## Background
A consumer brand wants a small tracked camera robot that patrols the home while its owners are out. They drive it by phone, watch and talk through it, or let it follow a taught route and return to its dock. It also goes onto wet balconies and terraces. A contract manufacturer makes it.

## Goals
- Stream 1080p video with two-way sound by day, and in the dark across a 4 m room.
- Show the face of a standing adult 2.5 m away.
- Reach 0.4 m/s, turn on the spot on hard floors and short carpet, and cross 10 mm door sills.
- Survive running into furniture at full speed.
- Run 2 hours on a charge, and recharge within 4 hours while still keeping watch.
- Have a power button, a mode button, status lights and a battery gauge.
- Look like a small off-road vehicle.

## Constraints
- At most 135 mm long, 125 mm wide and 90 mm high, to pass under sofas; at most 450 g.
- IP65 with all covers in place; rooms of about 25 °C.
- The dock is fixed: 5 V, 2 A, from two upward spring pins 8 mm apart. They meet the robot 20 mm above the floor and about 16 mm in from its rear edge.
- Later accessories plug in on top through 2 × 3 pins at 2.54 mm pitch.
- A service workshop must be able to replace tracks and battery with hand tools.
- 20,000 a year, at a middle price: cost matters, but not above sealing and reliability.
- The maker has moulding, pressing, machining, finishing, electronics and assembly lines, with the usual regional suppliers of motors, batteries, fasteners, optics and packaging.

# The design

## What turning on the spot costs
The hardest regular duty is turning on the spot, because the tracks scrub sideways. I plan for 390 g, or 3.8 N. With the weight on the four wheel stations, 52 mm apart lengthwise and 81.2 mm across, each track must push 3.8 × 26 / 81.2 = 1.2 N times the floor's friction.

The drum's pitch radius is 25.9 mm. At friction 0.8 a track therefore needs 1.2 × 0.8 × 25.9 = 25 mN m. An N20 gearmotor is rated at 15 mN m and stalls at 60, so one per track would be overloaded. One at each wheel carries about 12.6 mN m. On very grippy floors, at friction 1.1, that becomes 17 mN m, above the rating. That stays open: a slower gearing would cure it, and there is speed to spare.

A longer track would ride better. The length limit allows a wheelbase of about 65 mm, or 62 mm with 3 mm kept for the bar at the tail, but the load grows with it to 12.6 × 62 / 52 = 15.0 mN m, which leaves nothing below the rating. I keep 52 mm.

At 185 rpm, 25 grooves of 6.5 mm give 162.5 × 185 / 60 = 500 mm/s. Even hauling its whole weight straight up needs only 3.8 × 25.9 / 4 = 25 mN m a motor, so at a sill grip gives out before torque does.

## Fitting motors wider than the body
Two motors end to end measure 71 mm over their gearbox faces. The tracks leave only 56 mm between their inner flanges, and the body is 52 mm wide. Each gearbox therefore stands in a pod that reaches into a deep cup in its wheel.

This also puts the bearing where the load is. A bronze bush, 3 × 6 × 4 mm, ends 0.1 mm short of the track's middle plane. Track tension and weight load it with about 4 N, or a mean of 4 / (3 × 4) = 0.3 MPa. The bush alone centres the motor. Cradle ribs and a glass-filled nylon clamp only stop it turning or sliding inward, with 0.15 mm of play and foam pads against rattle.

The stock shaft is too short and has no round part for a seal. I order a 16.5 mm one: round through bush and seal, then ramped to a D flat, with an M2 end for a lock nut.

## A track without a tensioner
The EPDM band is 15 mm wide and 2.5 mm thick, with 41 inner teeth. The drums are 0.5 mm larger in radius than the band's inside, which stretches it about 1 %. At a modulus near 4 MPa that is 37.5 × 0.01 × 4 = 1.5 N in each run. Sprung tensioners would add moving parts in the dirt.

The teeth run in grooves of acetal drums, and lobed ABS flanges on both sides keep the band on. The flanges are 51.4 mm across, which leaves 0.6 mm between the two wheels of a side. They overlap the band itself by only 0.6 to 0.7 mm, so track retention in hard turns needs testing.

## Keeping water out
If the body split at axle height, its gasket would cross four shafts. I put the seam at 33.7 mm, 4.9 mm above the axles, so each bore lies wholly in the lower hull with its own lip seal.

A 1.3 mm silicone cord lies in a 0.95 mm groove, squeezed 27 %. Eight screws close it. Four come from below through pillars with O-rings, and four sit on the pods, outside the seal.

A shut body that warms by 25 K would gain 101 × 25 / 293 = 8.6 kPa. A 1 × 0.5 mm groove under the speaker's rim lets it breathe through the speaker's porous membrane.

## Stacking battery, boards and heat
A protected 18650 cell is 69 mm long, and the body is under 48 mm wide inside, so it lies lengthwise. It cannot lie low between the motors: their tags are only 17 mm apart and the cell is up to 19 mm across. It goes above them, in an ABS frame that also carries the main board. The power board lies below, the sensors in a hump on the roof.

The cell holds 3.7 × 2 = 7.4 Wh. At 3.3 W that is 2.2 hours.

The processor makes 1.3 W in a sealed plastic box. A 1 mm aluminium saddle takes the heat through a gel pad, past the cell and into 2 × 76 × 19 = 2,900 mm² of the flanks. How warm that leaves processor and cell in a 25 °C room has yet to be calculated.

## Seeing a face from shoe height
The lens sits 56 mm above the floor. A face 1.6 m up and 2.5 m away is 32° above level. If its 120° is measured on the diagonal, a lens may cover as little as 59° vertically, so a level camera could miss it. A tilt drive would add a motor and moving cables. I fix the camera 18° upward, which puts the face 14° above the line of sight.

Infrared lamps sit below it behind the same tinted window. A foam ring keeps their reflection out of the lens.

## Meeting walls and sills
The bumper is 112 mm wide, 2 mm beyond the wheels on each side, and clears the floor by 15 mm. Stopping from 0.5 m/s within 1 mm means 0.5² / 0.002 = 125 m/s², or 49 N on average, and about twice that at the peak of a springy stop. Two tongues under the chin and their gussets take that to the hull; their stress has to be worked out.

At the rear the tracks stick out beyond the body. Backed into a wall they would climb it, and reversing slowly is no cure, since grip lifts them at any speed. The shell therefore carries a bar round its tail, 100 mm wide, that meets the wall 3 mm ahead of the tracks. It is a shelf 2.5 mm thick, 43.5 mm above the floor, with a lip behind each track that reaches down to 34 mm. The dock's pins pass below it, and the charging contacts sit 16 mm in from its edge. A ledge lower than 34 mm still meets the tracks first.

When both tracks run backward, the controller halves the motors' voltage, which holds the robot to about 0.25 m/s. It then carries 0.5 × 0.39 × 0.25² = 0.012 J. One end of the bar gives about 31 N/mm. If it takes all of that alone, it bends 0.9 mm at 27 N, and it is drawn 1.3 mm clear of the track. Stretched over its drums, the track stands 0.5 mm further out, which leaves 0.8 mm, so the bar must be stiffer or further off. The stress is about 28 MPa; PC-ABS yields near 50.

## How the pieces are made
At 20,000 a year moulds pay for themselves. Hull, shell, hump cover and bumper are PC-ABS; windows and light pipes are PC. The hull needs a slide on each side for the shaft bores. The shell needs side slides for its flanks, a front one for the camera opening and a rear one for the tail's bar. Tracks, boots and gasket are compression moulded. The saddle is stamped, the gilt brass charging contacts are headed, and pads are die cut. Motors, bushes, seals, cell, camera, speaker, connectors and screws are bought.

## Keeping the plugs apart
No cable crosses a moving joint. On the power board the motors have two-way plugs, the lamps three, the dock four and the board link eight. All motors are wired alike, so a swap among them harms nothing, and one between the two sides shows in the test drive. The speaker's plug has two ways as well. Its socket is on the main board, and it is plugged in after the motors' sockets are full.

## Building and servicing
Bushes, contacts and speaker go into the hull, then the motors, and the shaft seals from outside. Power board, clamps, frame, main board and camera bracket follow from above, the camera from the front, and the cell slides in from the rear. The shell comes down with its hump already fitted. Each side's two wheels and track are built on pegs and pushed on as a set.

A track change means two bumper screws, two caps, two nuts and six wheel screws; the bumper's ends stand in the track's way. The battery costs more work: the pod screws hide inside the wheels, so both track sets come off first. I accept that for a seal that passes inside those screws.

## Check against the brief
- Size: met, 124 × 112 × 81 mm of 135 × 125 × 90.
- Mass: met by estimate, 390 g of 450.
- Speed: met, 0.5 m/s for 0.4 asked.
- Turning: at friction 0.8 the sum is 12.6 mN m, plus 0.5 for the seal, of 15 rated; the track's own drag must still be added. Short carpet needs the slower gearing and a test, since grippier floors take more than the rated torque.
- 10 mm sills: the bumper clears them; climbing to be tested.
- Knocks: to be tested, forward and in reverse. The tail's bar must be stiffer or further off to keep walls surely off the tracks. Ledges lower than 34 mm still meet them; for those its lips must reach lower.
- Face at 2.5 m: met by geometry, 14° above the line of sight, where the view reaches at least 29°.
- Video and sound: camera and speaker are rated for it; streaming to be tested.
- Night view at 4 m: to be tested. The lamps are dimmer on the cell than on the dock, so their output must be set for the cell's lowest voltage.
- Taught routes and docking: to be tested. There are no wheel encoders; heading must come from the camera.
- Run time: 2.2 hours at an average of 3.3 W, but that average isn't shown. Two hours allow 3.7 W; processor, radio and camera take 2.1 W, and converters, lamps, motors and the cell's ageing must be added. To be tested with much driving.
- Recharge: 2 Ah at 0.75 A takes 2.7 hours plus the taper, about three of the four allowed. To be tested, since a cell warmed by streaming may pass 45 °C, where charging slows.
- IP65: to be tested. It holds only with the port's bung in.
- Dock: met as drawn, contacts 8 mm apart, 20.1 mm up and 16 mm in from the bar's edge. To be tried on the dock: a back lower than 44 mm may meet the tracks or the tail first, and the pins would then miss the contacts. The buyer must give its height.
- Accessory port: missed for plugs with all 2 × 3 pins, since one way is blocked as a key. It must be opened, unless the buyer agrees to leave out that pin. Accessories also need a nose that reaches 5 mm down through a 10 × 6.2 mm opening.
- Buttons, lights and gauge: met, with two buttons, four side lights and a gauge of four.
- Off-road look: lobed wheels, chevron tracks and arches over the rear wheels; for the brand to judge.
- Service with hand tools: met for tracks; slow for the battery, but met, as only screws, nuts, caps and plugs come undone.
- Price: not costed.

design.py (build123d, millimetres) builds the pieces and their assembly, and ends with product, the parts list, where each made piece names the folder of its shop programs. Its other words: bodies: what moves as one, the first standing still; joins: how the copies of a body hold; joints: a tree, each at 0 in the pose drawn; stops: copies that meet at the end of a range; couples: gears, screws, belts and cables; followers: pushed along until they touch; rolls: how it runs on the floor; cables: drawn only; order: each copy with the way it comes from, and how far; show: about six seconds of the product at work; along: threaded on before the wire is fixed; bends: pressed aside as the other moves; yearly: how many are made in a year; spec: the ratings, loads, sizes and flows of such a product; drives: what moves each axis; tools: tool points with their payload. Part 1 of 3:

FILE: design.py
"""A tracked home patrol camera robot. x points to its left, y to its tail, z up."""

import functools
import math

from build123d import *


# ---- Running gear
WHEELBASE = 52
AXLE_Y = WHEELBASE / 2
AXLE_Z = 28.8
TRACK_X = 40.6  # middle of each track
TRACK_W = 15
TOOTH_PITCH = 6.5
GROOVES = 25  # in each drum; the track has 41 teeth
PITCH_R = GROOVES * TOOTH_PITCH / (2 * math.pi)
TRACK_LENGTH = 2 * WHEELBASE + GROOVES * TOOTH_PITCH
BAND_IN_R, BAND_OUT_R = 24.6, 27.1
TOOTH_H, TOOTH_ROOT, TOOTH_TIP_R = 2.85, 3.2, 1.3
GROOVE_PLAY = 0.45  # each side of a tooth, for it to roll in and out
TRACK_STRETCH = 0.5  # the drums are so much larger in radius than the band: 1 % of stretch, 1.5 N in each run
LUGS = 53
LUG_START = 28.6  # along the track from the middle of its upper run
LUG_DRAFT = 10
LUG = [(-2.6, 7.15), (-2.6, 4.1), (0.8, 2), (0.8, 0.85), (2.6, 0.85), (2.6, 1.8), (-0.8, 4.3), (-0.8, 7.15)]  # half a chevron's tip: along, across

# ---- Wheels; heights count outward from the back of a flange
DRUM_W = TRACK_W + 0.4
WHEEL_X = TRACK_X + DRUM_W / 2  # where the face meets the drum
FLANGE_R, LOBE_R = 25.7, 25.5
LOBES, LOBE_PHASE, INNER_LOBE_LAG = 9, -4, 9.5
LOBE_ROOT_H, LOBE_TIP_H = 4.8, 4.2
VALLEY_IN_H, VALLEY_OUT_H, VALLEY_FLAT, VALLEY_SLOPE = 4.2, 1.2, 0.4, 0.58
RING_IN_R, RING_OUT_R, RING_H = 15.5, 18.2, 5.4
STUDS, STUD_R, STUD_WELL_D, STUD_D, STUD_DEPTH = 21, 16.8, 1.5, 0.8, 0.4
SPOKES, SPOKE_HALF_ANGLE, KNEE_R, KNEE_H = 7, 8.7, 12.2, 5.6
POCKET_R, POCKET_FLOOR = 7.1, 1.3
NUT_R, NUT_WELL_D, NUT_AF = 5.9, 2.7, 1.4
HUB_D, HUB_H, DISH_H = 8.8, 4.5, 3
CAP_D, CAP_TOP, CAP_GROOVE, CAP_FOOT = 5.2, 5.1, 0.3, 0.5
CAP_LIP_D, CAP_LIP_H, CAP_BARB, CAP_SKIRT, CAP_BORE = 6.7, 0.8, 0.3, 1.8, 5.2
WHEEL_WALL = 1.5
DRUM_BORE_R, DRUM_HUB_D, DRUM_NOSE_D, DRUM_NOSE_H, DRUM_LEAD_IN = 19.6, 7, 7.1, 0.9, 0.7
WHEEL_SCREW_R, WHEEL_BOSS_D = 14.5, 4
WHEEL_SCREW_SPOKES = (1, 3, 6)
WHEELS = [("right front", -1, -AXLE_Y, 16), ("right rear", -1, AXLE_Y, 0), ("left front", 1, -AXLE_Y, 8), ("left rear", 1, AXLE_Y, 2)]  # name, side, y, the groove that stands on top
FLANGE_SPOKES = (0, 0, 2, 0)  # an inner flange fits at any spoke

# ---- Body; side outlines are (y, z, radius) at nose, brow, roof, tail top, tail, heel and chin
SEAM_Z, BOTTOM_Z, ROOF_Z = 33.7, 20.5, 70.7
WALL = 2.3
FLOOR_Z = BOTTOM_Z + WALL
EDGE_X, BEVEL_X, HALF_W, FLANK_LEAN = 21, 26.3, 26.1, 3.9
EDGE = [(-60.1, 31.7, 8), (-47, ROOF_Z, 6.5), (20, ROOF_Z, 130), (51, 62, 7), (52.6, 31, 8), (44.5, BOTTOM_Z, 5), (-49, BOTTOM_Z, 5)]
BEVEL = [(-56.9, 32.6, 5), (-43.6, 64.7, 2.2), (22, 65.2, 130), (47.5, 60.2, 3), (49.6, 32, 5), (43, 23.8, 3), (-48.3, 23.8, 3)]
CROWN = [1.3, 0.6, 0.6, 1, 1, 0, 1.3]  # how far each side bulges in the middle
FENDER_X = 30
FENDER_ROOT = [(16.4, 64), (32, 62.5), (47, 58.4), (47, 54.4), (32, 58.3), (17.8, 59.8), (8.8, 55), (3.8, 46.5), (0.4, 46.5), (5.6, 58)]
FENDER_LIP = [(18.4, 61.8), (32, 60.7), (46.5, 56.8), (46.5, 54.7), (32, 58.5), (17.9, 60), (8.6, 55.2), (3.6, 46.7), (2.2, 46.7), (7.4, 56.3)]
SCOOP = [(-46.5, 36), (-36, 57.6), (1, 57.6), (-3, 36)]  # shallow dish behind each front wheel
SCOOP_FLOOR = [(-41.5, 38), (-34, 52.5), (-5, 52.5), (-8, 38)]
SCOOP_DEPTH = 0.5
WINDOW_HALF_W, WINDOW_T, WINDOW_LOW_Z, WINDOW_BACK_Y, CHIN_BACK_Y = 18.6, 1.2, 32.6, -36.9, -55
PANE_GAP, BOND_LINE, PANE_BACKING = 0.15, 0.08, 0.3  # the backing thickens the shell behind the window's rebate
OPENING_Z, OPENING_W, OPENING_H, OPENING_R = 51.3, 26, 25.6, 4
BUTTON_Y, BUTTON_Z, BUTTON_L, BUTTON_H, BUTTON_X = -14.8, 60.3, 9.4, 2.6, 25.4
BUTTON_GAP, SWITCH_TRAVEL = 0.2, 0.2  # free travel takes up the mouldings' tolerances; at the click the key still stands 0.7 proud
BUTTON_TRAVEL = BUTTON_GAP + SWITCH_TRAVEL
LIGHT_YS, LIGHT_D = (BUTTON_Y - 9.1, BUTTON_Y + 9.1), 1.4
PAD_X = 21.7  # flat inside each flank, for button and lights
KEY_FLANGE, KEY_STEM_D, KEY_STEM_L = 0.9, 1.6, 0.9
BOOT_T, BOOT_HOLE_D, BOOT_PRELOAD = 0.8, 1.3, 0.1
TAIL_LIGHT_XS, TAIL_LIGHT_Y, TAIL_LIGHT_D = (-6, -2, 2, 6), 41.5, 1.5  # battery gauge

# ---- Sensor hump
HUMP_TOP, HUMP_R, HUMP_CREST_Y = 80.9, 215, -33
HUMP_TOP_HALF_W, HUMP_LEAN, HUMP_CORNER, HUMP_WALL = 11.9, 23, 4.4, 2.1
HUMP_FRONT_Y, HUMP_FRONT_LEAN, HUMP_BACK_Y = -36.7, 8, 38
EYE_Y, EYE_R, MIC_Z, MIC_D = -35.6, 48, 74.7, 1.1
HUMP_SCREWS = [(x, y, seat) for y, seat in ((-12, 73), (19, 71.9)) for x in (-6, 6)]
PORT_Y, PORT_L, PORT_W, PORT_SQUEEZE, PORT_BARB, PORT_NECK_T = 28, 10, 6.2, 0.2, 0.5, 1.1  # extension port
FLAP_T, FLAP_LAP, TAB_W, TAB_END, NAIL_GAP, TETHER_W, TETHER_Y, TETHER_HOLE_D = 0.9, 1, 4.4, 35.2, 0.6, 2.4, 15, 1.7  # its bung's head, pull tab and tether
FLEX_SLOT_Y = -26

# ---- Bumper; a row is x, face y, bottom z, lower crease z, upper crease z, top z, set-back of the top, depth
BUMPER_Y, BUMPER_WALL = -65.5, 1.8
BUMPER = [(20.6, BUMPER_Y, 15.2, 17.9, 29.6, 30.9, 0.4, 4.6), (26.3, -64.5, 15.6, 18.4, 30, 35.3, 3.9, 5), (52, -59.8, 17.8, 20.7, 32, 35.3, 2.4, 3.4)]
BUMPER_CORNER_R, BUMPER_TURN, BUMPER_RETURN = 4, 86, 2.2
BUMPER_RIB_X, BUMPER_RIB = 19, [(0, 29), (1.1, 25.8), (1.1, 20.1), (0, 18.2)]  # out from the face, z
BEAD, BEAD_D = [(48.9, 29.4), (32.8, 28), (30.2, 25.2), (30.2, 21)], 0.6
TONGUE_Z, TONGUE_T = 17.2, 3
BUMPER_SCREWS = [(-15, -49.5), (15, -49.5)]

# ---- Tail bar, part of the shell: a shelf round the tail, with a lip behind each track
TAIL_BAR_Y, TAIL_BAR_Z, TAIL_BAR_T = 57.8, 43.5, 2.5  # 3 beyond the tracks
TAIL_LIP_X, TAIL_LIP_Z, TAIL_LIP_T = 30, 34.2, 2
TAIL_BAR = [(26.6, 47.5), (32.5, 52.3), (50, 52.3), (50, TAIL_BAR_Y)]  # left half of its plan; it clears the track by 1.3

# ---- Screws for plastics, 2 mm
PILOT_D, CLEAR_D, BOSS_D, WELL_D, SPIGOT_D = 1.6, 2.3, 4.8, 4.4, 3.4

# ---- Drive: N20 gearmotor, sintered bush 3 x 6 x 4, lip seal 3 x 6 x 2
# The shaft is made to order: the stock one, 10 long, has no round part for a seal and no thread.
MOTOR_X = 35.5  # gearbox face
MOTOR_W, MOTOR_H, GEARBOX_L, CAN_L, TAG_L, TAG_X = 12, 10, 9, 15, 3, 4
SHAFT_D, SHAFT_FLAT, SHAFT_ROUND, SHAFT_RAMP, SHAFT_SHOULDER, SHAFT_L, SHAFT_THREAD = 3, 2.5, 7.3, 20, 13.6, 16.5, 2
MOTOR_TOP, MOTOR_LOW = AXLE_Z + MOTOR_H / 2, AXLE_Z - MOTOR_H / 2
BUSH_X, BUSH_D, BUSH_L = MOTOR_X + 1, 6, 4
SEAL_X, SEAL_L = BUSH_X + BUSH_L, 2  # its lip faces the wheel, in silicone grease; it drags about 0.5 mN m
NOSE_X = SEAL_X + SEAL_L + 0.1  # where a pod's round boss ends
CRADLE_XS = (14, 20)
MOTOR_PLAY, MOTOR_FLOAT = 0.15, 0.25  # across and along the shaft: the bush alone centres a motor, and cradle and clamp only keep it from turning
CLAMP_EAR, CLAMP_T, CLAMP_Z = (14, 9), 1.8, MOTOR_TOP + MOTOR_PLAY
MOTOR_PAD, MOTOR_PAD_X, MOTOR_PAD_T, MOTOR_PAD_GAP = (7, 6), 15.5, 1.5, MOTOR_LOW - FLOOR_Z  # foam over and under each can, squeezed 33 %

# ---- Sealing and closing
RIM = 3.2
POD_HALF_W, POD_END_X, POD_LID_T, POD_SLOPE = MOTOR_W / 2 + 0.2 + RIM, MOTOR_X + RIM, 2.6, 0.3
GROOVE_W, GROOVE_DEPTH, GASKET_D = 1.65, 0.95, 1.3  # 40 Shore A, squeezed 27 %: 0.33 N/mm, 130 N on eight screws
NUB_D, NUB_GRIP = 0.6, 0.1
SEAL_X_LINE = HALF_W - RIM / 2
SEAL_NOSE = [(10, -57.2), (20.4, -56.2), (SEAL_X_LINE, -54.3)]
SEAL_TAIL = [(SEAL_X_LINE, 48.2), (20.4, 50.5), (10, 51.3)]
PILLARS, PILLAR_TOP, PILLAR_D = [(x, y) for x in (-17.5, 17.5) for y in (-42.5, 42.5)], 52, 7
PILLAR_SEAT_D, PILLAR_SEAT_DEPTH = 4.5, 0.75  # O-ring 2 x 1, squeezed 25 %
POD_SCREWS, POD_EAR, POD_LUG_H = [(x, y) for x in (-35, 35) for y in (-14.6, 14.6)], 4.6, 7.6  # outside the seal, inside the wheels
CONTACT_Z = FLOOR_Z - 0.2  # a shallow seat for each collar, since the floor starts to curve up there
CONTACTS, CONTACT_D, CONTACT_L, COLLAR_D, COLLAR_H, CUP_D, CUP_DEPTH = [(x, TAIL_BAR_Y - 16) for x in (-4, 4)], 4.4, CONTACT_Z - BOTTOM_Z + 0.4, 5.6, 0.8, 2.2, 1.8

# ---- Inside
SPEAKER_D, SPEAKER_H, SPEAKER_OPEN, SPEAKER_TAG_X, SPEAKER_Z = 20, 4, 17.2, 6.2, FLOOR_Z + 1
VENT_W, VENT_DEPTH = 1, 0.5  # a groove under the speaker's adhesive ring: the sealed body breathes through the speaker's membrane
POWER_L, POWER_W, POWER_T, POWER_Z = 41, 28.4, 1.2, 28.3
POWER_TOP = POWER_Z + POWER_T
LEGS, LEG_FLOOR = [(x, y) for x in (-17, 17) for y in (-10.5, 10.5)], 2.2
CELL_D, CELL_L, CELL_Y, CELL_BORE = 18.6, 69, -24.5, 19.4  # protected 18650, 19 across at most
FRAME_WALL, DECK_Z, DECK_HALF_W, TROUGH_T, TROUGH_END = 1.5, 46.8, 20.9, 1.2, 40
CELL_Z = DECK_Z - (CELL_BORE - CELL_D) / 2
HOOP_YS, HOOP_W, CELL_RIB_X, CELL_RIB_T = (-12, 14), 8, 3, 1.3
MAIN_HALF_W, MAIN_FRONT, MAIN_BACK, MAIN_TAB_HALF_W, MAIN_TAB_BACK, MAIN_T, MAIN_Z = 19.3, -27.5, 38, 10, 44, 1, 58.6
MAIN_TOP = MAIN_Z + MAIN_T
FRONT_POSTS, REAR_POSTS = [(-13.2, -23), (13.2, -23)], [(-16, 19.5), (16, 19.5)]
CHIP_Y, CHIP_W, CHIP_H = 14, 14, 1.2
PAD_T, PAD_GAP, FILM_T = 2, 1.5, 0.2  # a gel pad, squeezed 25 %: 10 N on the processor
LINING_X, LINING_LEAN = 22.95, 2.3  # the flat inside of each flank, which the heat spreader is bonded to
SPREADER_T, SPREADER_Z, SPREADER_FRONT, SPREADER_BACK = 1, MAIN_TOP + CHIP_H + PAD_GAP, -2, 23
SKIRT_HALF_L, SKIRT_LOW, SKIRT_TOP = 38, 36.2, 55.3
SPREADER_PEGS, PEG_D = [(-12, CHIP_Y), (12, CHIP_Y)], 2
CELL_PAD, CELL_PAD_T, CELL_PAD_GAP, BAFFLE_D, BAFFLE_BORE, FOAM_T = (12, 12), 5, 3.5, 16.2, 10, 3  # foam, squeezed 30 and 28 %
CAMERA_TILT, CAMERA_L, CAMERA_SCREW_X, LENS_D, LENS_COLLAR, CAMERA_BOARD_H = 18, 13.5, 8.7, 9, 12.1, 14
CAMERA = Plane((0, -38.4, 51.7), (1, 0, 0), (0, -math.cos(math.radians(CAMERA_TILT)), math.sin(math.radians(CAMERA_TILT))))  # back of its board
BRACKET_Z, BRACKET_T, BRACKET_STANDOFF, BRACKET_SCREWS = 30, 2, 2.5, [(-8.5, -46), (8.5, -46)]
LAMP_AT, LAMP_W, LAMP_H, SMALL_BOARD_T = (0, -15, 9.5), 23, 10, 1  # back of the lamp board, seen from the camera's
LAMP_SCREWS, LAMP_PADS = [(-3.2, 1.5), (3.2, 1.5)], [(-1.25, -3.4), (1.25, -3.4)]
SENSOR_Y, SENSOR_Z, SENSOR_W, SENSOR_H, SENSOR_PLAY = -31.4, 71.6, 19.6, 7, 0.12
MIC_AT, MIC_BODY, MIC_DUCT_D, MEMBRANE_D = (0, MIC_Z - SENSOR_Z - SENSOR_H / 2), (3.8, 4.8, 1.25), 2.6, 3.5
RANGER_AT, RANGER_BODY, RANGER_EYES, RANGER_EYE_D = (-5.3, -0.2), (4.4, 2.4, 1), 3, 1.8  # 0.7 behind the pane
SENSOR_BOOT_WALL, SENSOR_BOOT_SQUEEZE = 0.7, 0.2
LOWER_LINK_AT, UPPER_LINK_AT, SPEAKER_PLUG_AT, CELL_PLUG_AT = (16, 1), (14.5, 4), (14.5, -5), (-16.5, 0)  # the main board's two open sideways, at these mouths
SH, XH = dict(pitch=1, ends=3, thick=2.9, deep=4.3, proud=2), dict(pitch=2.5, ends=4.9, thick=5.8, deep=7, proud=2.8)  # JST plugs and sockets
PLUG_GRIP, LINK_WAYS = 0.05, 8  # their friction lock
LAMP_WAYS = 3  # no other plug has three at this pitch; the middle way is empty
PORT_PITCH, PORT_SOCKET_H = 2.54, 7.4  # pin socket of 2 x 3 ways
EDGE_SOCKET_XS, EDGE_SOCKET_Y = (-7, 0, 7), POWER_W / 2 - 0.6
CAMERA_SOCKET_Y, HUMP_SOCKET_Y, FLEX_Z = -26.3, -10.5, 0.8
RADIO_AT, RADIO_W, RADIO_H = (-12.3, 30.8), 12, 1.8
ANTENNA_Y, ANTENNA_W, ANTENNA_L = 14.9, 6, 24  # up the camera bracket, from the line of sight

UP, DOWN, FORWARD, BACK = (0, 0, 1), (0, 0, -1), (0, -1, 0), (0, 1, 0)
ON_FLOOR = (Align.CENTER, Align.CENTER, Align.MIN)
HANGING = (Align.CENTER, Align.CENTER, Align.MAX)
SIDES = (-1, 1)


def tan(degrees):
    return math.tan(math.radians(degrees))


def polar(radius, degrees):
    return radius * math.cos(math.radians(degrees)), radius * math.sin(math.radians(degrees))


def flank_x(z):
    return HALF_W - abs(z - SEAM_Z) * tan(FLANK_LEAN)


def lining_x(z):
    return LINING_X - (z - SEAM_Z) * tan(LINING_LEAN)


def hump_z(y):
    return HUMP_TOP - HUMP_R + math.sqrt(HUMP_R**2 - (y - HUMP_CREST_Y) ** 2)


def pin(at, way, length, d, draft=0.6):
    """A round boss or core pin, d across at `at`, that narrows along `way` (it widens if the draft is negative)."""
    base = Plane(at, z_dir=way)
    return Solid.make_cone(d / 2, d / 2 - length * tan(draft), length, base) if draft else Solid.make_cylinder(d / 2, length, base)


def block(xs, ys, zs, draft=0):
    """A rib or pocket with these sides at its root zs[0], that narrows toward zs[1]."""
    root = Face.make_rect(abs(xs[1] - xs[0]), abs(ys[1] - ys[0]), Plane((sum(xs) / 2, sum(ys) / 2, zs[0]), (1, 0, 0), UP if zs[1] > zs[0] else DOWN))
    way = Vector(0, 0, zs[1] - zs[0])
    return Solid.extrude_taper(root, way, draft) if draft else Solid.extrude(root, way)


def ruled(*outlines):
    """The solid between polygons of as many corners each."""
    return Solid.make_loft([Wire.make_polygon(points) for points in outlines], ruled=True)


def pilot(at, way, depth):
    """Pilot hole of a 2 mm thread-forming screw, with its lead-in."""
    return pin(at, way, depth, PILOT_D, 0.5).fuse(pin(at, way, 0.25, PILOT_D + 0.4, 35))


def both_sides(shape):
    return [shape, shape.mirror(Plane.YZ)]


# ---------------------------------------------------------------- the body's skin


def side_outline(x, corners, depths):
    """The rounded side outline at x, each of its sides moved in by its depth."""
    lines = []
    for a, b, depth in zip(corners, corners[1:] + corners[:1], depths):
        inward = Vector(b[1] - a[1], a[0] - b[0]).normalized()
        lines.append((inward.X, inward.Y, inward.dot(Vector(a[:2])) + depth, depth))
    points, radii = [], []
    for (a, b, c, d0), (e, f, g, d1), corner in zip(lines[-1:] + lines, lines, corners):
        points.append(((c * f - g * b) / (a * f - e * b), (a * g - e * c) / (a * f - e * b)))
        radii.append(max(corner[2] - (d0 + d1) / 2, 0.8))
    with BuildSketch(Plane.YZ.offset(x)) as outline:
        Polygon(*points[::-1], align=None)
        for point, radius in zip(points, radii):
            fillet(outline.vertices().sort_by_distance(point)[0], radius)
    return outline.sketch.face().outer_wire()


@functools.cache
def skin(inset=0.0):
    """The closed body: crowned across, bevelled round both flanks, widest at the seam."""
    even = [inset] * len(EDGE)
    edge_x, bevel_x = EDGE_X - 0.4 * inset, BEVEL_X - 0.4 * inset
    edges = [side_outline(side * edge_x, EDGE, even) for side in SIDES]
    bevels = [side_outline(side * bevel_x, BEVEL, even) for side in SIDES]
    middle = side_outline(0, EDGE, [inset - crown for crown in CROWN])
    with BuildPart() as body:
        add(Solid.make_loft([edges[0], middle, edges[1]]))
        for edge, bevel in zip(edges, bevels):
            add(Solid.make_loft([edge, bevel], ruled=True))
        with BuildSketch(Plane.XZ):
            flank = [(flank_x(z) - inset, z) for z in (10, SEAM_Z, 80)]
            Polygon(*flank, *[(-x, z) for x, z in flank[::-1]], align=None)
        extrude(amount=70, both=True, mode=Mode.INTERSECT)
    return body.part.solid()


def seal_line(pods=True):
    """The face inside the gasket's middle line."""
    round_pods = [(x, y + dy * (POD_HALF_W - RIM / 2)) for y in (-AXLE_Y, AXLE_Y) for x, dy in ((SEAL_X_LINE, -1), (MOTOR_X + RIM / 2, -1), (MOTOR_X + RIM / 2, 1), (SEAL_X_LINE, 1))]
    left = SEAL_NOSE + (round_pods if pods else []) + SEAL_TAIL
    with BuildSketch() as line:
        Polygon(*left, *[(-x, y) for x, y in left[::-1]], align=None)
        fillet(line.vertices(), 1.3 if pods else 3)
    return line.sketch.face()


def seal_groove():
    line = seal_line().outer_wire()
    band = Face(line.offset_2d(GROOVE_W / 2), [line.offset_2d(-GROOVE_W / 2)])
    return Solid.extrude(band.moved(Pos(0, 0, SEAM_Z - GROOVE_DEPTH)), (0, 0, GROOVE_DEPTH + 1))


def room(way):
    """The inside of the shell (way 1) or hull (way -1); toward the seam the wall grows into the sealing rim."""
    mouth = Face(seal_line(False).outer_wire().offset_2d(-RIM / 2)).moved(Pos(0, 0, SEAM_Z - way))
    with BuildPart() as inside:
        extrude(mouth, amount=45, dir=(0, 0, way), taper=0.6)
        add(skin(WALL), mode=Mode.INTERSECT)
        if way > 0:
            add(ruled(*[[(side * lining_x(z), y, z) for side, z in ((1, 30), (1, 80), (-1, 80), (-1, 30))] for y in (-70, 70)]), mode=Mode.INTERSECT)
    return inside.part


def pods(z, ear=0.0):
    """The four gearbox pods, from the seam down or up to z; an ear widens each toward the other axle."""
    lean, root, front, back = abs(z - SEAM_Z) * tan(FLANK_LEAN), EDGE_X - 3, AXLE_Y - POD_HALF_W - ear, AXLE_Y + POD_HALF_W
    plan = lambda z, less: [(root, front - 0.3 + less, z), (POD_END_X - less / 4, front + less, z), (POD_END_X - less / 4, back - less, z), (root, back + 0.3 - less, z)]
    rear = ruled(plan(SEAM_Z, 0), [(x, y, z + math.copysign(POD_SLOPE, z - SEAM_Z) * (x == root)) for x, y, _ in plan(z, lean)])
    return both_sides(rear) + both_sides(rear.mirror(Plane.XZ))


def pane_outline(zs, back_y, gap=0.0):
    """Bounds a pane or its rebate; the sides open away from the seam, as draft."""
    heights = sorted({*zs, SEAM_Z} if zs[0] < SEAM_Z < zs[1] else zs)
    side = [(WINDOW_HALF_W + gap + abs(z - SEAM_Z) * tan(0.6), z) for z in heights]
    section = side + [(-x, z) for x, z in side[::-1]]
    return Solid.extrude(Face(Wire.make_polygon([(x, back_y + gap, z) for x, z in section])), (0, -30, 0))


def hump_body(inset=0.0):
    """The hump's section, swung along the arc of its back."""
    half = HUMP_TOP_HALF_W - inset * tan(45 - HUMP_LEAN / 2)
    top, drop = HUMP_TOP - inset, 14
    axis = Axis((0, HUMP_CREST_Y, HUMP_TOP - HUMP_R), (-1, 0, 0))
    with BuildPart() as hump:
        with BuildSketch(Plane.XZ.offset(-HUMP_CREST_Y)) as section:
            Polygon((half + drop * tan(HUMP_LEAN), top - drop), (half, top), (-half, top), (-half - drop * tan(HUMP_LEAN), top - drop), align=None)
            fillet(section.vertices().group_by(Axis.Y)[-1], HUMP_CORNER - inset * 0.7)
        revolve(axis=axis, revolution_arc=24)
    return hump.part.solid().rotate(axis, -2)


def port_outline(grow, zs, draft=1):
    with BuildPart() as port:
        with BuildSketch(Plane.XY.offset(zs[0])):
            with Locations((0, PORT_Y)):
                RectangleRounded(PORT_L + 2 * grow, PORT_W + 2 * grow, 1 + grow)
        extrude(amount=zs[1] - zs[0], taper=-draft)
    return port.part


def port_flap(grow=0.0):
    """Bounds the bung's head, pull tab and tether, or their recess in the hump"""
    lap = FLAP_LAP + grow
    with BuildPart() as flap:
        with BuildSketch(Plane.XY.offset(ROOF_Z - 4)):
            with Locations((0, PORT_Y)):
                RectangleRounded(PORT_L + 2 * lap, PORT_W + 2 * lap, 1 + lap)
                RectangleRounded(TAB_W + 2 * grow, TAB_END - PORT_Y + grow, 1.2, align=(Align.CENTER, Align.MIN))
                Rectangle(TETHER_W + 2 * grow, PORT_Y - TETHER_Y, align=(Align.CENTER, Align.MAX))
            with Locations((0, TETHER_Y)):
                Circle(TETHER_HOLE_D / 2 + lap)
        extrude(amount=HUMP_TOP - ROOF_Z + 4)
        add(hump_body(FLAP_T), mode=Mode.SUBTRACT)
    return flap.part


def front_opening():
    """Behind the window, for the lens and the infrared lamps"""
    with BuildPart() as opening:
        with BuildSketch(Plane.XZ.offset(44)):
            with Locations((0, OPENING_Z)):
                RectangleRounded(OPENING_W, OPENING_H, OPENING_R)
        extrude(amount=22, taper=-1)
    return opening.part


def flank_holes():
    """For the button and its two lights, in the left flank."""
    with BuildPart() as key_hole:
        with BuildSketch(Plane.YZ.offset(PAD_X - 0.3)):
            with Locations((BUTTON_Y, BUTTON_Z)):
                RectangleRounded(BUTTON_L + 0.4, BUTTON_H + 0.4, 0.8)
        extrude(amount=5, taper=-1)
    return [key_hole.part, *[pin((PAD_X - 0.3, y, BUTTON_Z), (1, 0, 0), 5, LIGHT_D + 0.15, -0.5) for y in LIGHT_YS]]


def shaft_bore(y):
    """Clearance for the gearbox's boss, the bush's seat and the seal's, in a left pod; a shoulder stops the bush, and the bush the seal."""
    out = (1, 0, 0)
    steps = [(MOTOR_X - 0.3, BUSH_X, 4.5), (BUSH_X, SEAL_X, BUSH_D - 0.06), (SEAL_X, NOSE_X + 1, BUSH_D)]
    bore = [pin((x0, y, AXLE_Z), out, x1 - x0, d, 0) for x0, x1, d in steps]
    return bore[0].fuse(*bore[1:], pin((NOSE_X - 0.5, y, AXLE_Z), out, 0.7, BUSH_D - 0.1, -30))


def tail_bar():
    """Meets a wall ahead of the tracks."""
    with BuildPart() as bar:
        with BuildSketch(Plane.XY.offset(TAIL_BAR_Z + TAIL_BAR_T)) as plan:
            Polygon(*TAIL_BAR, *[(-x, y) for x, y in TAIL_BAR[::-1]], align=None)
            fillet(plan.vertices().group_by(Axis.Y)[-1], 1.8)
        extrude(amount=TAIL_LIP_Z - TAIL_BAR_Z - TAIL_BAR_T)
        # under the shelf only the two lips remain
        add(block((-60, 60), (40, TAIL_BAR_Y - TAIL_LIP_T), (TAIL_LIP_Z - 1, TAIL_BAR_Z), 1), mode=Mode.SUBTRACT)
        add(block((-TAIL_LIP_X, TAIL_LIP_X), (40, 60), (TAIL_LIP_Z - 1, TAIL_BAR_Z), 1), mode=Mode.SUBTRACT)
    return bar.part


def clamp_screws():
    return [(side * CLAMP_EAR[0], y + side * CLAMP_EAR[1]) for y in (-AXLE_Y, AXLE_Y) for side in SIDES]


# ---------------------------------------------------------------- shells, covers and panes


def make_hull():
    """Lower hull: gearbox pods, motor cradles, speaker seat with its vent, bosses and the gasket's groove"""
    root, axles, cradle = BOTTOM_Z + 1, (-AXLE_Y, AXLE_Y), MOTOR_W / 2 + MOTOR_PLAY
    sill, pad = MOTOR_LOW - MOTOR_PLAY, MOTOR_PAD[1] / 2 + 0.3
    spigots = [(at, CLAMP_Z, 0.6) for at in clamp_screws()] + [(at, POWER_Z, POWER_T + 0.6) for at in LEGS] + [(at, BRACKET_Z, 0) for at in BRACKET_SCREWS]
    with BuildPart() as fittings:
        add([block((side * x - 0.8, side * x + 0.8), (y - 8, y + 8), (root, AXLE_Z + 2.5), 0.6) for y in axles for x in CRADLE_XS for side in SIDES])
        add([block((-25, 25), (y - cradle, y + cradle), (sill, SEAM_Z), -0.6) for y in axles], mode=Mode.SUBTRACT)
        add([block((-MOTOR_PAD_X, MOTOR_PAD_X), (y - pad, y + pad), (root - 1, SEAM_Z), -0.6) for y in axles], mode=Mode.SUBTRACT)
        add([pin((x, y, root), UP, 6.5, BOSS_D) for x, y in BUMPER_SCREWS] + [pin((0, 0, root), UP, SPEAKER_Z + 1.2 - root, SPEAKER_D + 2.8)])
        add([pin((0, 0, SPEAKER_Z), UP, 2, SPEAKER_D + 0.2, -3), pin((0, 0, FLOOR_Z - 0.5), UP, 2, SPEAKER_OPEN, -1)], mode=Mode.SUBTRACT)
        add(block((-SPEAKER_D, 0), (-VENT_W / 2, VENT_W / 2), (SPEAKER_Z - VENT_DEPTH, SPEAKER_Z + 2), -1), mode=Mode.SUBTRACT)
    with BuildPart() as hull:
        add(skin())
        split(bisect_by=Plane.XY.offset(SEAM_Z), keep=Keep.BOTTOM)
        add(pods(sill - WALL) + [pin((x, y, TONGUE_Z + TONGUE_T), UP, 3.4, BOSS_D, -1) for x, y in BUMPER_SCREWS])
        add([boss for y in axles for boss in both_sides(pin((POD_END_X - 1, y, AXLE_Z), (1, 0, 0), NOSE_X - POD_END_X + 1, BUSH_D + 3.2, 1))])
        add([lug for x, y in POD_SCREWS for lug in (pin((x, y, SEAM_Z), DOWN, POD_LUG_H, BOSS_D), block((x - 1.2, x + 1.2), (y, y + math.copysign(3, y)), (SEAM_Z, SEAM_Z - POD_LUG_H + 0.5), 0.6))])
        add(room(-1).cut(fittings.part), mode=Mode.SUBTRACT)
        add([pocket for y in axles for pocket in both_sides(block((CRADLE_XS[1] + 1.2, MOTOR_X), (y - cradle, y + cradle), (sill, SEAM_Z + 1), -0.6))], mode=Mode.SUBTRACT)
        add([bore for y in axles for bore in both_sides(shaft_bore(y))] + [seal_groove()], mode=Mode.SUBTRACT)
        add(pane_outline((BOTTOM_Z, SEAM_Z + 1), CHIN_BACK_Y, PANE_GAP).cut(skin(WINDOW_T + BOND_LINE)), mode=Mode.SUBTRACT)
        # bosses, with spigots that locate what is screwed to it, and four pillars for the shell
        add([pin((*at, top), DOWN, top - root, BOSS_D, -0.6) for at, top, _ in spigots] + [pin((*at, top), UP, high, SPIGOT_D, 1) for at, top, high in spigots if high]
            + [pin((x, y, PILLAR_TOP + 1), DOWN, PILLAR_TOP + 1 - FLOOR_Z + 0.3, PILLAR_D, -0.8) for x, y in PILLARS])
        holes = [pilot((*at, top + high), DOWN, top + high - FLOOR_Z) for at, top, high in spigots]
        holes += [pilot((x, y, TONGUE_Z + TONGUE_T), UP, 6.2) for x, y in BUMPER_SCREWS] + [pilot((x, y, SEAM_Z), DOWN, 6.2) for x, y in POD_SCREWS]
        for x, y in PILLARS:  # screw well, clearance, seat of an O-ring 2 x 1, socket of the shell's boss
            holes.append(pin((x, y, PILLAR_TOP - 2.5), DOWN, 32, WELL_D, -0.6).fuse(pin((x, y, PILLAR_TOP - 3), UP, 5, CLEAR_D, 0), pin((x, y, PILLAR_TOP - PILLAR_SEAT_DEPTH), UP, 1, PILLAR_SEAT_D, 0), pin((x, y, PILLAR_TOP), UP, 2, BOSS_D + 0.15, -5)))
        holes += [pin((x, y, BOTTOM_Z - 1), UP, WALL + 2, CONTACT_D + 0.15, 0).fuse(pin((x, y, CONTACT_Z), UP, COLLAR_H + 1, COLLAR_D + 0.3, 0)) for x, y in CONTACTS]
        add(holes, mode=Mode.SUBTRACT)
        with BuildSketch(Plane.XY.offset(BOTTOM_Z - 1)):  # speaker grille
            for y in (-6, -3, 0, 3, 6):
                with Locations((0, y)):
                    SlotOverall(2 * math.sqrt((SPEAKER_OPEN / 2 - 1.7) ** 2 - y * y), 1.5)
        extrude(amount=WALL + 1.5, mode=Mode.SUBTRACT)
    return hull.part


def make_shell():
    """Upper shell with the rear fenders, the tail's bar, the pods' lids and the window's rebate."""
    with BuildPart() as fittings:
        add(block((-WINDOW_HALF_W + 4, WINDOW_HALF_W - 4), (WINDOW_BACK_Y + 1.5, BUMPER_Y), (ROOF_Z, OPENING_Z), 1).cut(skin(WALL + PANE_BACKING)))
        add(both_sides(block((PAD_X + 0.05, HALF_W), (LIGHT_YS[0] - 2.5, LIGHT_YS[1] + 2.5), (BUTTON_Z - 4.2, ROOF_Z), -0.6)))
        for x, y in PILLARS:
            add(pin((x, y, PILLAR_TOP), UP, ROOF_Z - PILLAR_TOP, BOSS_D, -0.6))
        for x, y, seat in HUMP_SCREWS:
            add(pin((x, y, seat - 8), UP, 9, BOSS_D, -1))
        for x, y in SPREADER_PEGS:
            add([pin((x, y, SPREADER_Z + SPREADER_T), UP, 6, PEG_D + 1.2, -0.6), pin((x, y, SPREADER_Z + SPREADER_T), DOWN, SPREADER_T, PEG_D, 5)])
        # two ribs behind the cell; their ramps push it onto its pad as the shell comes down
        ramp = Plane((0, CELL_Y + CELL_L, DECK_Z - 1.5), (1, 0, 0), (0, 1, tan(30)))
        add(both_sides(block((CELL_RIB_X - CELL_RIB_T / 2, CELL_RIB_X + CELL_RIB_T / 2), (CELL_Y + CELL_L + 0.2, 55), (SEAM_Z + 1, ROOF_Z), -0.6).split(ramp, Keep.TOP)))
    with BuildPart() as shell:
        add(skin())
        split(bisect_by=Plane.XY.offset(SEAM_Z), keep=Keep.TOP)
        scoop = ruled([(flank_x(z) + 0.02, y, z) for y, z in SCOOP], [(flank_x(z) - SCOOP_DEPTH, y, z) for y, z in SCOOP_FLOOR])
        add(both_sides(scoop), mode=Mode.SUBTRACT)
        add(both_sides(ruled([(flank_x(z) - 0.7, y, z) for y, z in FENDER_ROOT], [(FENDER_X, y, z) for y, z in FENDER_LIP])))
        add(tail_bar())
        add(pods(SEAM_Z + POD_LID_T, POD_EAR))
        add(room(1).cut(fittings.part), mode=Mode.SUBTRACT)
        for y in (-AXLE_Y, AXLE_Y):  # relief over the gearboxes
            add(block((-MOTOR_X - 0.2, MOTOR_X + 0.2), (y - MOTOR_W / 2 - 0.2, y + MOTOR_W / 2 + 0.2), (SEAM_Z - 1, MOTOR_TOP + 0.2)), mode=Mode.SUBTRACT)
        add(pane_outline((SEAM_Z - 1, HUMP_TOP), WINDOW_BACK_Y, PANE_GAP).cut(skin(WINDOW_T + BOND_LINE)), mode=Mode.SUBTRACT)
        add(front_opening(), mode=Mode.SUBTRACT)
        add([hole for left in flank_holes() for hole in both_sides(left)], mode=Mode.SUBTRACT)
        for x, y in PILLARS:
            add(pilot((x, y, PILLAR_TOP), UP, 7.5), mode=Mode.SUBTRACT)
        add([pin((x, y, SEAM_Z), UP, POD_LID_T + 1, CLEAR_D, 0) for x, y in POD_SCREWS], mode=Mode.SUBTRACT)
        for x, y, seat in HUMP_SCREWS:
            add(pin((x, y, seat), DOWN, 6.7, PILOT_D + 0.02, 0.5), mode=Mode.SUBTRACT)
        for side in SIDES:  # corner posts, which the boot presses the sensor board against
            add(block((side * (SENSOR_W / 2 - 1.1), side * (SENSOR_W / 2 + 1.3)), (SENSOR_Y - SMALL_BOARD_T - 0.1, SENSOR_Y + 1.7), (ROOF_Z, SENSOR_Z + 4.4), 0.6))
        add(block((-SENSOR_W / 2 - SENSOR_PLAY, SENSOR_W / 2 + SENSOR_PLAY), (SENSOR_Y - 2, SENSOR_Y + 0.02), (SENSOR_Z, HUMP_TOP), -0.6), mode=Mode.SUBTRACT)
        add(block((-3, 3), (FLEX_SLOT_Y - 1.2, FLEX_SLOT_Y + 1.2), (ROOF_Z - 3, ROOF_Z + 3)), mode=Mode.SUBTRACT)
        add(port_outline(PORT_BARB + 0.2, (ROOF_Z - 6, ROOF_Z + 2)), mode=Mode.SUBTRACT)
        for x in TAIL_LIGHT_XS:
            add(pin((x, TAIL_LIGHT_Y, ROOF_Z - 9), UP, 8, TAIL_LIGHT_D + 0.16, 0), mode=Mode.SUBTRACT)
    return shell.part


def make_window():
    """Tinted pane that wraps from the nose over the brow."""
    with BuildPart() as window:
        add(skin())
        add(pane_outline((WINDOW_LOW_Z, HUMP_TOP), WINDOW_BACK_Y), mode=Mode.INTERSECT)
        add(skin(WINDOW_T), mode=Mode.SUBTRACT)
    return window.part


def make_chin_strip():
    """Glossy strip under the window."""
    with BuildPart() as strip:
        add(skin())
        add(pane_outline((BOTTOM_Z, WINDOW_LOW_Z - PANE_GAP), CHIN_BACK_Y), mode=Mode.INTERSECT)
        add(skin(WINDOW_T), mode=Mode.SUBTRACT)
    return strip.part


def make_hump_cover():
    """Hood over the sensors; its open front frames their window."""
    front = lambda z: HUMP_FRONT_Y + (z - ROOF_Z - 1) * tan(HUMP_FRONT_LEAN)
    with BuildPart() as hollow:
        add(hump_body(HUMP_WALL))
        split(bisect_by=Plane.XZ.offset(-PORT_Y + PORT_W / 2 + 2), keep=Keep.TOP)
        for x, y, seat in HUMP_SCREWS:
            add(pin((x, y, ROOF_Z - 3), UP, 14, WELL_D + 2.2, -1), mode=Mode.SUBTRACT)
    with BuildPart() as cover:
        add(hump_body())
        with BuildSketch(Plane.YZ):
            Polygon((front(60), 60), (HUMP_BACK_Y, 60), (HUMP_BACK_Y - 1.5, 68.5), (HUMP_BACK_Y - 18, 85), (front(85), 85), align=None)
        extrude(amount=25, both=True, mode=Mode.INTERSECT)
        add(hollow.part, mode=Mode.SUBTRACT)
        add(skin(), mode=Mode.SUBTRACT)
        for x, y, seat in HUMP_SCREWS:
            add([pin((x, y, seat), UP, 9, WELL_D - 0.2, -1), pin((x, y, seat - 4), UP, 5, CLEAR_D, 0)], mode=Mode.SUBTRACT)
        add(port_outline(0, (ROOF_Z - 4, HUMP_TOP), 0), mode=Mode.SUBTRACT)
        add(port_flap(0.2), mode=Mode.SUBTRACT)
        add(pin((0, TETHER_Y, ROOF_Z), UP, HUMP_TOP - ROOF_Z, TETHER_HOLE_D, 0), mode=Mode.SUBTRACT)
        add(block((-TAB_W, TAB_W), (TAB_END - 2, HUMP_BACK_Y + 1), (ROOF_Z - 6, HUMP_TOP), -1).cut(hump_body(FLAP_T + NAIL_GAP)), mode=Mode.SUBTRACT)  # a nail's way under the tab
    return cover.part


def make_hump_window():
    """Bowed pane that passes infrared, with the microphone's hole."""
    with BuildPart() as pane:
        with BuildSketch(Plane.XY.offset(ROOF_Z)):
            with Locations((0, EYE_Y + EYE_R)):
                Circle(EYE_R)
                Circle(EYE_R - WINDOW_T, mode=Mode.SUBTRACT)
            split(bisect_by=Plane.XZ.offset(-EYE_Y - 8), keep=Keep.TOP)
        extrude(amount=HUMP_TOP - ROOF_Z)
        add(hump_body(HUMP_WALL + 0.1), mode=Mode.INTERSECT)
        add(skin(), mode=Mode.SUBTRACT)
        add(pin((0, EYE_Y - 1, MIC_Z), (0, 1, 0), 3, MIC_D, 0), mode=Mode.SUBTRACT)
    return pane.part


def make_port_plug():
    """Silicone bung of the extension port: its hollow neck seals in the cover, its barb catches under it, a tab peels it out and a tether keeps it"""
    point, normal = max(skin().find_intersection_points(Axis((0, PORT_Y, 0), UP)), key=lambda hit: hit[0].Z)
    peg_top, peg_catch = hump_z(TETHER_Y) - FLAP_T / 2, hump_z(TETHER_Y) - HUMP_WALL - 0.45
    with BuildPart() as barb:
        for depth, grow in ((0.15, PORT_BARB), (1, -0.1)):
            with BuildSketch(Plane(point - (0, 0, depth), (1, 0, 0), normal)):
                RectangleRounded(PORT_L + 2 * grow, PORT_W + 2 * grow, 1 + grow)
        loft()
    with BuildPart() as plug:
        add(port_flap())
        add(port_outline(PORT_SQUEEZE, (ROOF_Z - 4, HUMP_TOP), 0))
        add(hump_body(), mode=Mode.INTERSECT)
        split(bisect_by=Plane(point - (0, 0, 0.3), (1, 0, 0), normal), keep=Keep.TOP)
        add(barb.part)
        add(port_outline(PORT_SQUEEZE - PORT_NECK_T, (ROOF_Z - 5, HUMP_TOP), 0) & hump_body(FLAP_T + 0.3), mode=Mode.SUBTRACT)
        add([pin((0, TETHER_Y, peg_top), DOWN, peg_top - peg_catch, TETHER_HOLE_D + 0.3, 0), pin((0, TETHER_Y, peg_catch), DOWN, 1.6, TETHER_HOLE_D + 2 * PORT_BARB, 25)])
    return plug.part


def make_sensor_boot():
    """Black silicone, squeezed between the sensor board and the hump's pane: it ducts the microphone to its hole, and parts the range sensor's two eyes.

    z = 0 is the board's face
    """
    pane_z, pane_r = SENSOR_Y - SMALL_BOARD_T - EYE_Y - WINDOW_T, EYE_R - WINDOW_T
    parts = ((MIC_AT, MIC_BODY), (RANGER_AT, RANGER_BODY))
    with BuildPart() as boot:
        with BuildSketch():
            for at, (length, width, _) in parts:
                with Locations(at):
                    RectangleRounded(length + 2 * SENSOR_BOOT_WALL + 0.2, width + 2 * SENSOR_BOOT_WALL + 0.2, 0.8)
        extrude(amount=pane_z + 1)
        add(pin((0, -SENSOR_H, pane_z - pane_r), (0, 1, 0), 2 * SENSOR_H, 2 * (pane_r + SENSOR_BOOT_SQUEEZE), 0), mode=Mode.INTERSECT)
        for at, (length, width, height) in parts:
            with Locations(at):
                Box(length + 0.2, width + 0.2, height, align=ON_FLOOR, mode=Mode.SUBTRACT)
        add([pin((RANGER_AT[0] + side * RANGER_EYES / 2, RANGER_AT[1], 0), UP, pane_z + 1, RANGER_EYE_D, 0) for side in SIDES], mode=Mode.SUBTRACT)
        add(pin((*MIC_AT, 0), UP, pane_z + 1, MIC_DUCT_D, 0), mode=Mode.SUBTRACT)  # its mouth seals on the membrane's ring
    return boot.part


def bumper_section(row, wall=0.0):
    """(set-back from the face, z) round the bumper's section, or round its hollow."""
    _, _, bottom, low, high, top, back, depth = row
    if wall:
        return [(wall, low + 0.6), (wall, high - 0.6), (depth, top - 1.5), (depth + 1, top - 1.4), (depth + 1, bottom + 1.4), (depth, bottom + 1.5)]
    return [(0, low), (0, high), (back, top - 0.1), (depth, top), (depth, bottom), (depth - 0.9, bottom + 0.1)]


def bumper_beam(wall=0.0):
    """Middle, swept wings, round corners and their returns."""
    at = lambda row, side: [(side * row[0], row[1] + back, z) for back, z in bumper_section(row, wall)]
    with BuildPart() as beam:
        add(ruled(*[at(row, -1) for row in BUMPER[::-1]], *[at(row, 1) for row in BUMPER]))
        if not wall:
            end, corner = Face(Wire.make_polygon(at(BUMPER[-1], 1))), Axis((BUMPER[-1][0], BUMPER[-1][1] + BUMPER_CORNER_R, 0), UP)
            add(both_sides(Solid.revolve(end, BUMPER_TURN, corner)))
            add(both_sides(Solid.extrude(end.rotate(corner, BUMPER_TURN), polar(BUMPER_RETURN, BUMPER_TURN))))
    return beam.part


def make_bumper():
    """Faceted beam, hollow and ribbed behind, with two tongues that reach under the chin; their gussets pass a knock on to the hull."""
    wing_y = lambda x: BUMPER[1][1] + (x - BUMPER[1][0]) * (BUMPER[2][1] - BUMPER[1][1]) / (BUMPER[2][0] - BUMPER[1][0])
    with BuildPart() as hollow:
        add(bumper_beam(BUMPER_WALL))
        for x in (-42, -31, -8, 8, 31, 42):
            add(ruled(*[[(x - half, y, 10), (x + half, y, 10), (x + half, y, 40), (x - half, y, 40)] for y, half in ((BUMPER_Y, 0.65), (BUMPER_Y + 12, 0.45))]), mode=Mode.SUBTRACT)
    with BuildPart() as bumper:
        add(bumper_beam())
        add(hollow.part, mode=Mode.SUBTRACT)
        rib = lambda side: [(BUMPER_RIB_X + side * (0.45 - 0.05 * out), BUMPER_Y - out if out else BUMPER_Y + 0.05, z) for out, z in BUMPER_RIB]
        add(both_sides(ruled(rib(-1), rib(1))))
        wing = Plane((0, wing_y(0), 0), (1, wing_y(1) - wing_y(0), 0), (wing_y(1) - wing_y(0), -1, 0))
        with BuildPart(mode=Mode.PRIVATE) as bead:
            with BuildSketch(wing.offset(-0.05)):
                with BuildLine():
                    line = FilletPolyline(*[(x / wing.x_dir.X, z) for x, z in BEAD], radius=1.5)
                    offset(line, BEAD_D / 2 + 0.1)
                make_face()
            extrude(amount=0.4, taper=25)
        add(both_sides(bead.part))
        for x, y in BUMPER_SCREWS:
            section = lambda y, less: [(x - 4.5 + less, y, TONGUE_Z + less - 0.2), (x + 4.5 - less, y, TONGUE_Z + less - 0.2), (x + 4.5 - less, y, TONGUE_Z + TONGUE_T + 0.2 - less), (x - 4.5 + less, y, TONGUE_Z + TONGUE_T + 0.2 - less)]
            add(ruled(section(BUMPER_Y + BUMPER_WALL - 0.3, 0.03), section(y + 4, 0.24)))
            for dx in (-3.6, 3.6):
                corners = ((0.7, BUMPER_Y + 1, TONGUE_Z + 1), (0.55, y - 1, TONGUE_Z + 1), (0.55, y - 1, 27.8), (0.7, BUMPER_Y + 1, 28))
                add(ruled(*[[(x + dx + side * half, gy, z) for half, gy, z in corners] for side in SIDES]).cut(skin(-0.25)))
            add(pin((x, y, TONGUE_Z - 1), UP, TONGUE_T + 2, CLEAR_D, 0), mode=Mode.SUBTRACT)
    return bumper.part


def make_button():
    """Key cap with a flange that keeps it behind the flank, and a stem that bears on the switch; z points out of the flank."""
    with BuildPart() as button:
        with BuildSketch():
            RectangleRounded(BUTTON_L + 1.3, BUTTON_H + 1.3, 1)
        extrude(amount=-KEY_FLANGE)
        with BuildSketch():
            RectangleRounded(BUTTON_L, BUTTON_H, 0.6)
        extrude(amount=BUTTON_X - PAD_X, taper=0.6)
        chamfer(button.edges().group_by(Axis.Z)[-1], 0.25)
        add(pin((0, 0, -KEY_FLANGE), DOWN, KEY_STEM_L, KEY_STEM_D))
        chamfer(button.edges().sort_by(Axis.Z)[0], 0.2)
    return button.part

def make_button_boot():
    """Dish of 40 Shore A that grips a button's stem, seals it from inside and springs it back"""
    with BuildPart() as boot:
        with BuildSketch():
            RectangleRounded(BUTTON_L + 5.6, BUTTON_H + 5.4, 2.6)
        extrude(amount=-BOOT_T)
        with BuildSketch():
            RectangleRounded(BUTTON_L + 4.2, BUTTON_H + 4.2, 2.1)
        extrude(amount=BOOT_PRELOAD - KEY_FLANGE - BOOT_T, taper=5)
        with BuildSketch():
            RectangleRounded(BUTTON_L + 2.5, BUTTON_H + 2.5, 1.3)
        extrude(amount=BOOT_PRELOAD - KEY_FLANGE, taper=5, mode=Mode.SUBTRACT)
        Hole(BOOT_HOLE_D / 2)
    return boot.part


def make_light_pipe():
    """Carries a side light through the flank; z points out."""
    with BuildPart() as pipe:
        Cylinder(LIGHT_D / 2, flank_x(BUTTON_Z) - PAD_X + 0.1, align=ON_FLOOR)
        chamfer(pipe.edges().sort_by(Axis.Z)[-1], 0.15)
        Cylinder(1.3, 1.4, align=HANGING)
    return pipe.part


def make_tail_light_pipe():
    """Four light pipes on one bar, for the battery gauge"""
    with BuildPart() as comb:
        for x in TAIL_LIGHT_XS:
            add(pin((x, TAIL_LIGHT_Y, MAIN_TOP + 2), UP, 7, TAIL_LIGHT_D + 0.06))
        add(skin(), mode=Mode.INTERSECT)
        with BuildSketch(Plane.XY.offset(MAIN_TOP + 1.2)):
            with Locations((0, TAIL_LIGHT_Y)):
                SlotCenterToCenter(TAIL_LIGHT_XS[-1] - TAIL_LIGHT_XS[0], 2.6)
        extrude(amount=1.5, taper=2)
    return comb.part


def make_gasket():
    """Endless round cord between hull and shell, moulded to its way round the four pods; nubs hold it in its groove"""
    line = seal_line().outer_wire().moved(Pos(0, 0, SEAM_Z - GROOVE_DEPTH + GASKET_D / 2))
    with BuildPart() as gasket:
        with BuildSketch(Plane(line @ 0, z_dir=line % 0)):
            Circle(GASKET_D / 2)
        sweep(path=line)
        across = [(run @ 0.5, (run % 0.5).cross(Vector(UP))) for run in line.edges().filter_by(GeomType.LINE) if run.length > 9]
        add([pin(at - way * (GROOVE_W / 2 + NUB_GRIP), way, GROOVE_W + 2 * NUB_GRIP, NUB_D, 0) for at, way in across])
    return gasket.part


# ---------------------------------------------------------------- wheels and tracks; z runs out along the axle, from the face's back


def turned(profile):
    """The solid of revolution of these (radius, z) points."""
    return Solid.revolve(Face(Wire.make_polygon([(r, 0, z) for r, z in profile])), 360, Axis.Z)


def valleys(drop=0.0):
    """The V notches between a flange's lobes."""
    fall = (VALLEY_IN_H - VALLEY_OUT_H) / (FLANGE_R - RING_OUT_R)
    floor = lambda r: VALLEY_IN_H - drop - fall * (r - RING_OUT_R)
    section = lambda r, half: [(r, side * y, floor(r) + (y - VALLEY_FLAT / 2) * VALLEY_SLOPE) for side, y in ((-1, half), (-1, VALLEY_FLAT / 2), (1, VALLEY_FLAT / 2), (1, half))]
    notch = ruled(section(RING_OUT_R - 2, 5.5), section(FLANGE_R + 1, 9))
    return [notch.rotate(Axis.Z, LOBE_PHASE + (k + 0.5) * 360 / LOBES) for k in range(LOBES)]


@functools.cache
def lobed_ring():
    """The rim that guides the track, cored out under each lobe."""
    with BuildPart() as hollow:
        add(turned([(DRUM_BORE_R + 0.2, -1), (FLANGE_R - 1.3, -1), (FLANGE_R - 1.5, LOBE_TIP_H - WHEEL_WALL), (DRUM_BORE_R + 0.4, LOBE_ROOT_H - WHEEL_WALL - 0.1)]))
        add(valleys(1.9), mode=Mode.SUBTRACT)
    with BuildPart() as ring:
        add(turned([(RING_OUT_R - 0.1, 0), (FLANGE_R, 0), (LOBE_R, LOBE_TIP_H), (RING_OUT_R - 0.05, LOBE_ROOT_H)]))
        add(valleys(), mode=Mode.SUBTRACT)
        add(hollow.part, mode=Mode.SUBTRACT)
    return ring.part


def wheel_screws(spokes=WHEEL_SCREW_SPOKES):
    return [polar(WHEEL_SCREW_R, spoke * 360 / SPOKES) for spoke in spokes]


def make_wheel_face():
    """Outer flange: lobes, a studded trim ring, seven spokes, and seven nuts round the cap's seat."""
    with BuildPart() as pockets:
        with BuildSketch(Plane.XY.offset(KNEE_H + 0.2)) as sector:
            half = 180 / SPOKES - SPOKE_HALF_ANGLE
            Polygon(polar(POCKET_R + 0.3, -half), polar(RING_OUT_R, -half), polar(RING_OUT_R, half), polar(POCKET_R + 0.3, half), align=None)
            fillet(sector.vertices().group_by(Axis.X)[0], 1.7)
        extrude(amount=-KNEE_H, taper=2)
        add(turned([(0, POCKET_FLOOR), (KNEE_R + 0.8, POCKET_FLOOR), (RING_IN_R - 0.1, RING_H - 1), (RING_IN_R, KNEE_H + 1), (0, KNEE_H + 1)]), mode=Mode.INTERSECT)
    catch, bore = DISH_H - CAP_LIP_H, DRUM_NOSE_D / 2 + 0.1
    with BuildPart() as face:
        add(turned([(CAP_LIP_D / 2, catch), (bore, catch), (bore, 0), (KNEE_R + 1.7, 0), (RING_IN_R + 0.7, 2.9), (RING_OUT_R - 0.4, 2.9), (RING_OUT_R - 0.2, 0), (RING_OUT_R + 0.1, 0), (RING_OUT_R, RING_H - 0.2), (RING_OUT_R - 0.2, RING_H),
                    (RING_IN_R + 0.1, RING_H), (KNEE_R, KNEE_H), (POCKET_R, DISH_H + 0.5), (HUB_D / 2 + 0.1, DISH_H), (CAP_LIP_D / 2 + 0.2, DISH_H), (CAP_LIP_D / 2, DISH_H - 0.2)]))
        add(lobed_ring())
        add([pockets.part.rotate(Axis.Z, (k + 0.5) * 360 / SPOKES) for k in range(SPOKES)], mode=Mode.SUBTRACT)
        with BuildSketch(Plane.XY.offset(POCKET_FLOOR + 0.2)):
            with PolarLocations(NUT_R, SPOKES):
                Circle(NUT_WELL_D / 2)
        extrude(amount=HUB_H - POCKET_FLOOR, taper=-1, mode=Mode.SUBTRACT)
        add(block((HUB_D / 2 - CAP_FOOT, NUT_R), (-1, 1), (catch + 0.2, HUB_H), -1), mode=Mode.SUBTRACT)  # pry notch under the cap
        with BuildSketch(Plane.XY.offset(POCKET_FLOOR + 0.2)):
            with PolarLocations(NUT_R, SPOKES):
                RegularPolygon(NUT_AF / 2, 6, major_radius=False)
        extrude(amount=0.6)
        with BuildSketch(Plane.XY.offset(RING_H)):
            with PolarLocations(STUD_R, STUDS):
                Circle(STUD_WELL_D / 2)
                Circle(STUD_D / 2, mode=Mode.SUBTRACT)
        extrude(amount=-STUD_DEPTH, mode=Mode.SUBTRACT)
        add([pin((*polar(STUD_R, k * 360 / STUDS), RING_H), DOWN, STUD_DEPTH / 2, STUD_D / 2, 20) for k in range(STUDS)], mode=Mode.SUBTRACT)  # their sockets
        with BuildSketch():  # cores under the spokes
            with PolarLocations(0, SPOKES):
                Polygon((KNEE_R - 2, -0.5), (RING_IN_R + 0.6, -1), (RING_IN_R + 0.6, 1), (KNEE_R - 2, 0.5), align=None)
        extrude(amount=DISH_H + 0.3, taper=1, mode=Mode.SUBTRACT)
        for x, y in wheel_screws():  # bosses pass through the drum's web
            add(pin((x, y, -WHEEL_WALL - 0.3), UP, WHEEL_WALL + 3.9, WHEEL_BOSS_D - 0.1, -0.5))
            add(pilot((x, y, -WHEEL_WALL - 0.3), UP, 5.5), mode=Mode.SUBTRACT)
    return face.part


def tooth(play=0.0):
    """A tooth of the track, or with play a groove of the drum; y points outward, from the band's inner face."""
    tip, half = TOOTH_TIP_R - TOOTH_H, TOOTH_ROOT / 2 + play
    radius = TOOTH_TIP_R + play
    with BuildSketch() as outline:
        with BuildLine():
            Polyline((-radius, tip), (-half, 0.5 + play), (half, 0.5 + play), (radius, tip))
            ThreePointArc((radius, tip), (0, tip - TOOTH_TIP_R - play / 2), (-radius, tip))
        make_face()
    return outline.sketch.face()


def shaft_flat():
    """What the flat and its ramp take from a motor's shaft; z = 0 is the gearbox's face."""
    flat, beyond = SHAFT_FLAT - SHAFT_D / 2, SHAFT_D / 2 + 0.5
    ramp = [(y, SHAFT_ROUND + (SHAFT_D / 2 - y) / tan(SHAFT_RAMP)) for y in (beyond, flat)]
    return ruled(*[[(x, y, z) for y, z in (*ramp, (flat, SHAFT_L), (beyond, SHAFT_L))] for x in (-SHAFT_D, SHAFT_D)])


def make_drum():
    """Toothed drum with a lead-in for the track, its web and its D-bored hub, which the axle's nut draws onto the shaft's ramp"""
    hub_end, rim = MOTOR_X + SHAFT_ROUND + 0.2 - WHEEL_X, BAND_IN_R + TRACK_STRETCH
    groove = tooth(GROOVE_PLAY).moved(Pos(0, BAND_IN_R))
    with BuildPart() as drum:
        with BuildSketch(Plane.XY.offset(-DRUM_W)):
            Circle(rim)
            with PolarLocations(0, GROOVES):
                add(groove, mode=Mode.SUBTRACT)
        extrude(amount=DRUM_W, taper=0.52)
        add(turned([(rim - DRUM_LEAD_IN, 0), (rim + DRUM_LEAD_IN, -4 * DRUM_LEAD_IN), (rim + DRUM_LEAD_IN, 0)]), mode=Mode.SUBTRACT)
        add(turned([(DRUM_HUB_D / 2 + 0.1, -WHEEL_WALL), (DRUM_BORE_R - 0.15, -WHEEL_WALL), (DRUM_BORE_R, -DRUM_W + 0.4), (DRUM_BORE_R + 0.4, -DRUM_W), (0, -DRUM_W), (0, hub_end), (DRUM_HUB_D / 2, hub_end)]), mode=Mode.SUBTRACT)
        add(pin((0, 0, 0), UP, DRUM_NOSE_H, DRUM_NOSE_D, 5))
        d_bore = pin((0, 0, hub_end), UP, DRUM_NOSE_H - hub_end, SHAFT_D + 0.04, 0).cut(shaft_flat().moved(Pos(0, 0.02, MOTOR_X - WHEEL_X)))  # N20 D shaft, 3 mm, 2.5 over the flat
        add([d_bore, pin((0, 0, hub_end), UP, 0.5, SHAFT_D + 0.7, 45)], mode=Mode.SUBTRACT)
        with Locations(*wheel_screws()):
            Hole(WHEEL_BOSS_D / 2 + 0.1, 2 * WHEEL_WALL)
    return drum.part
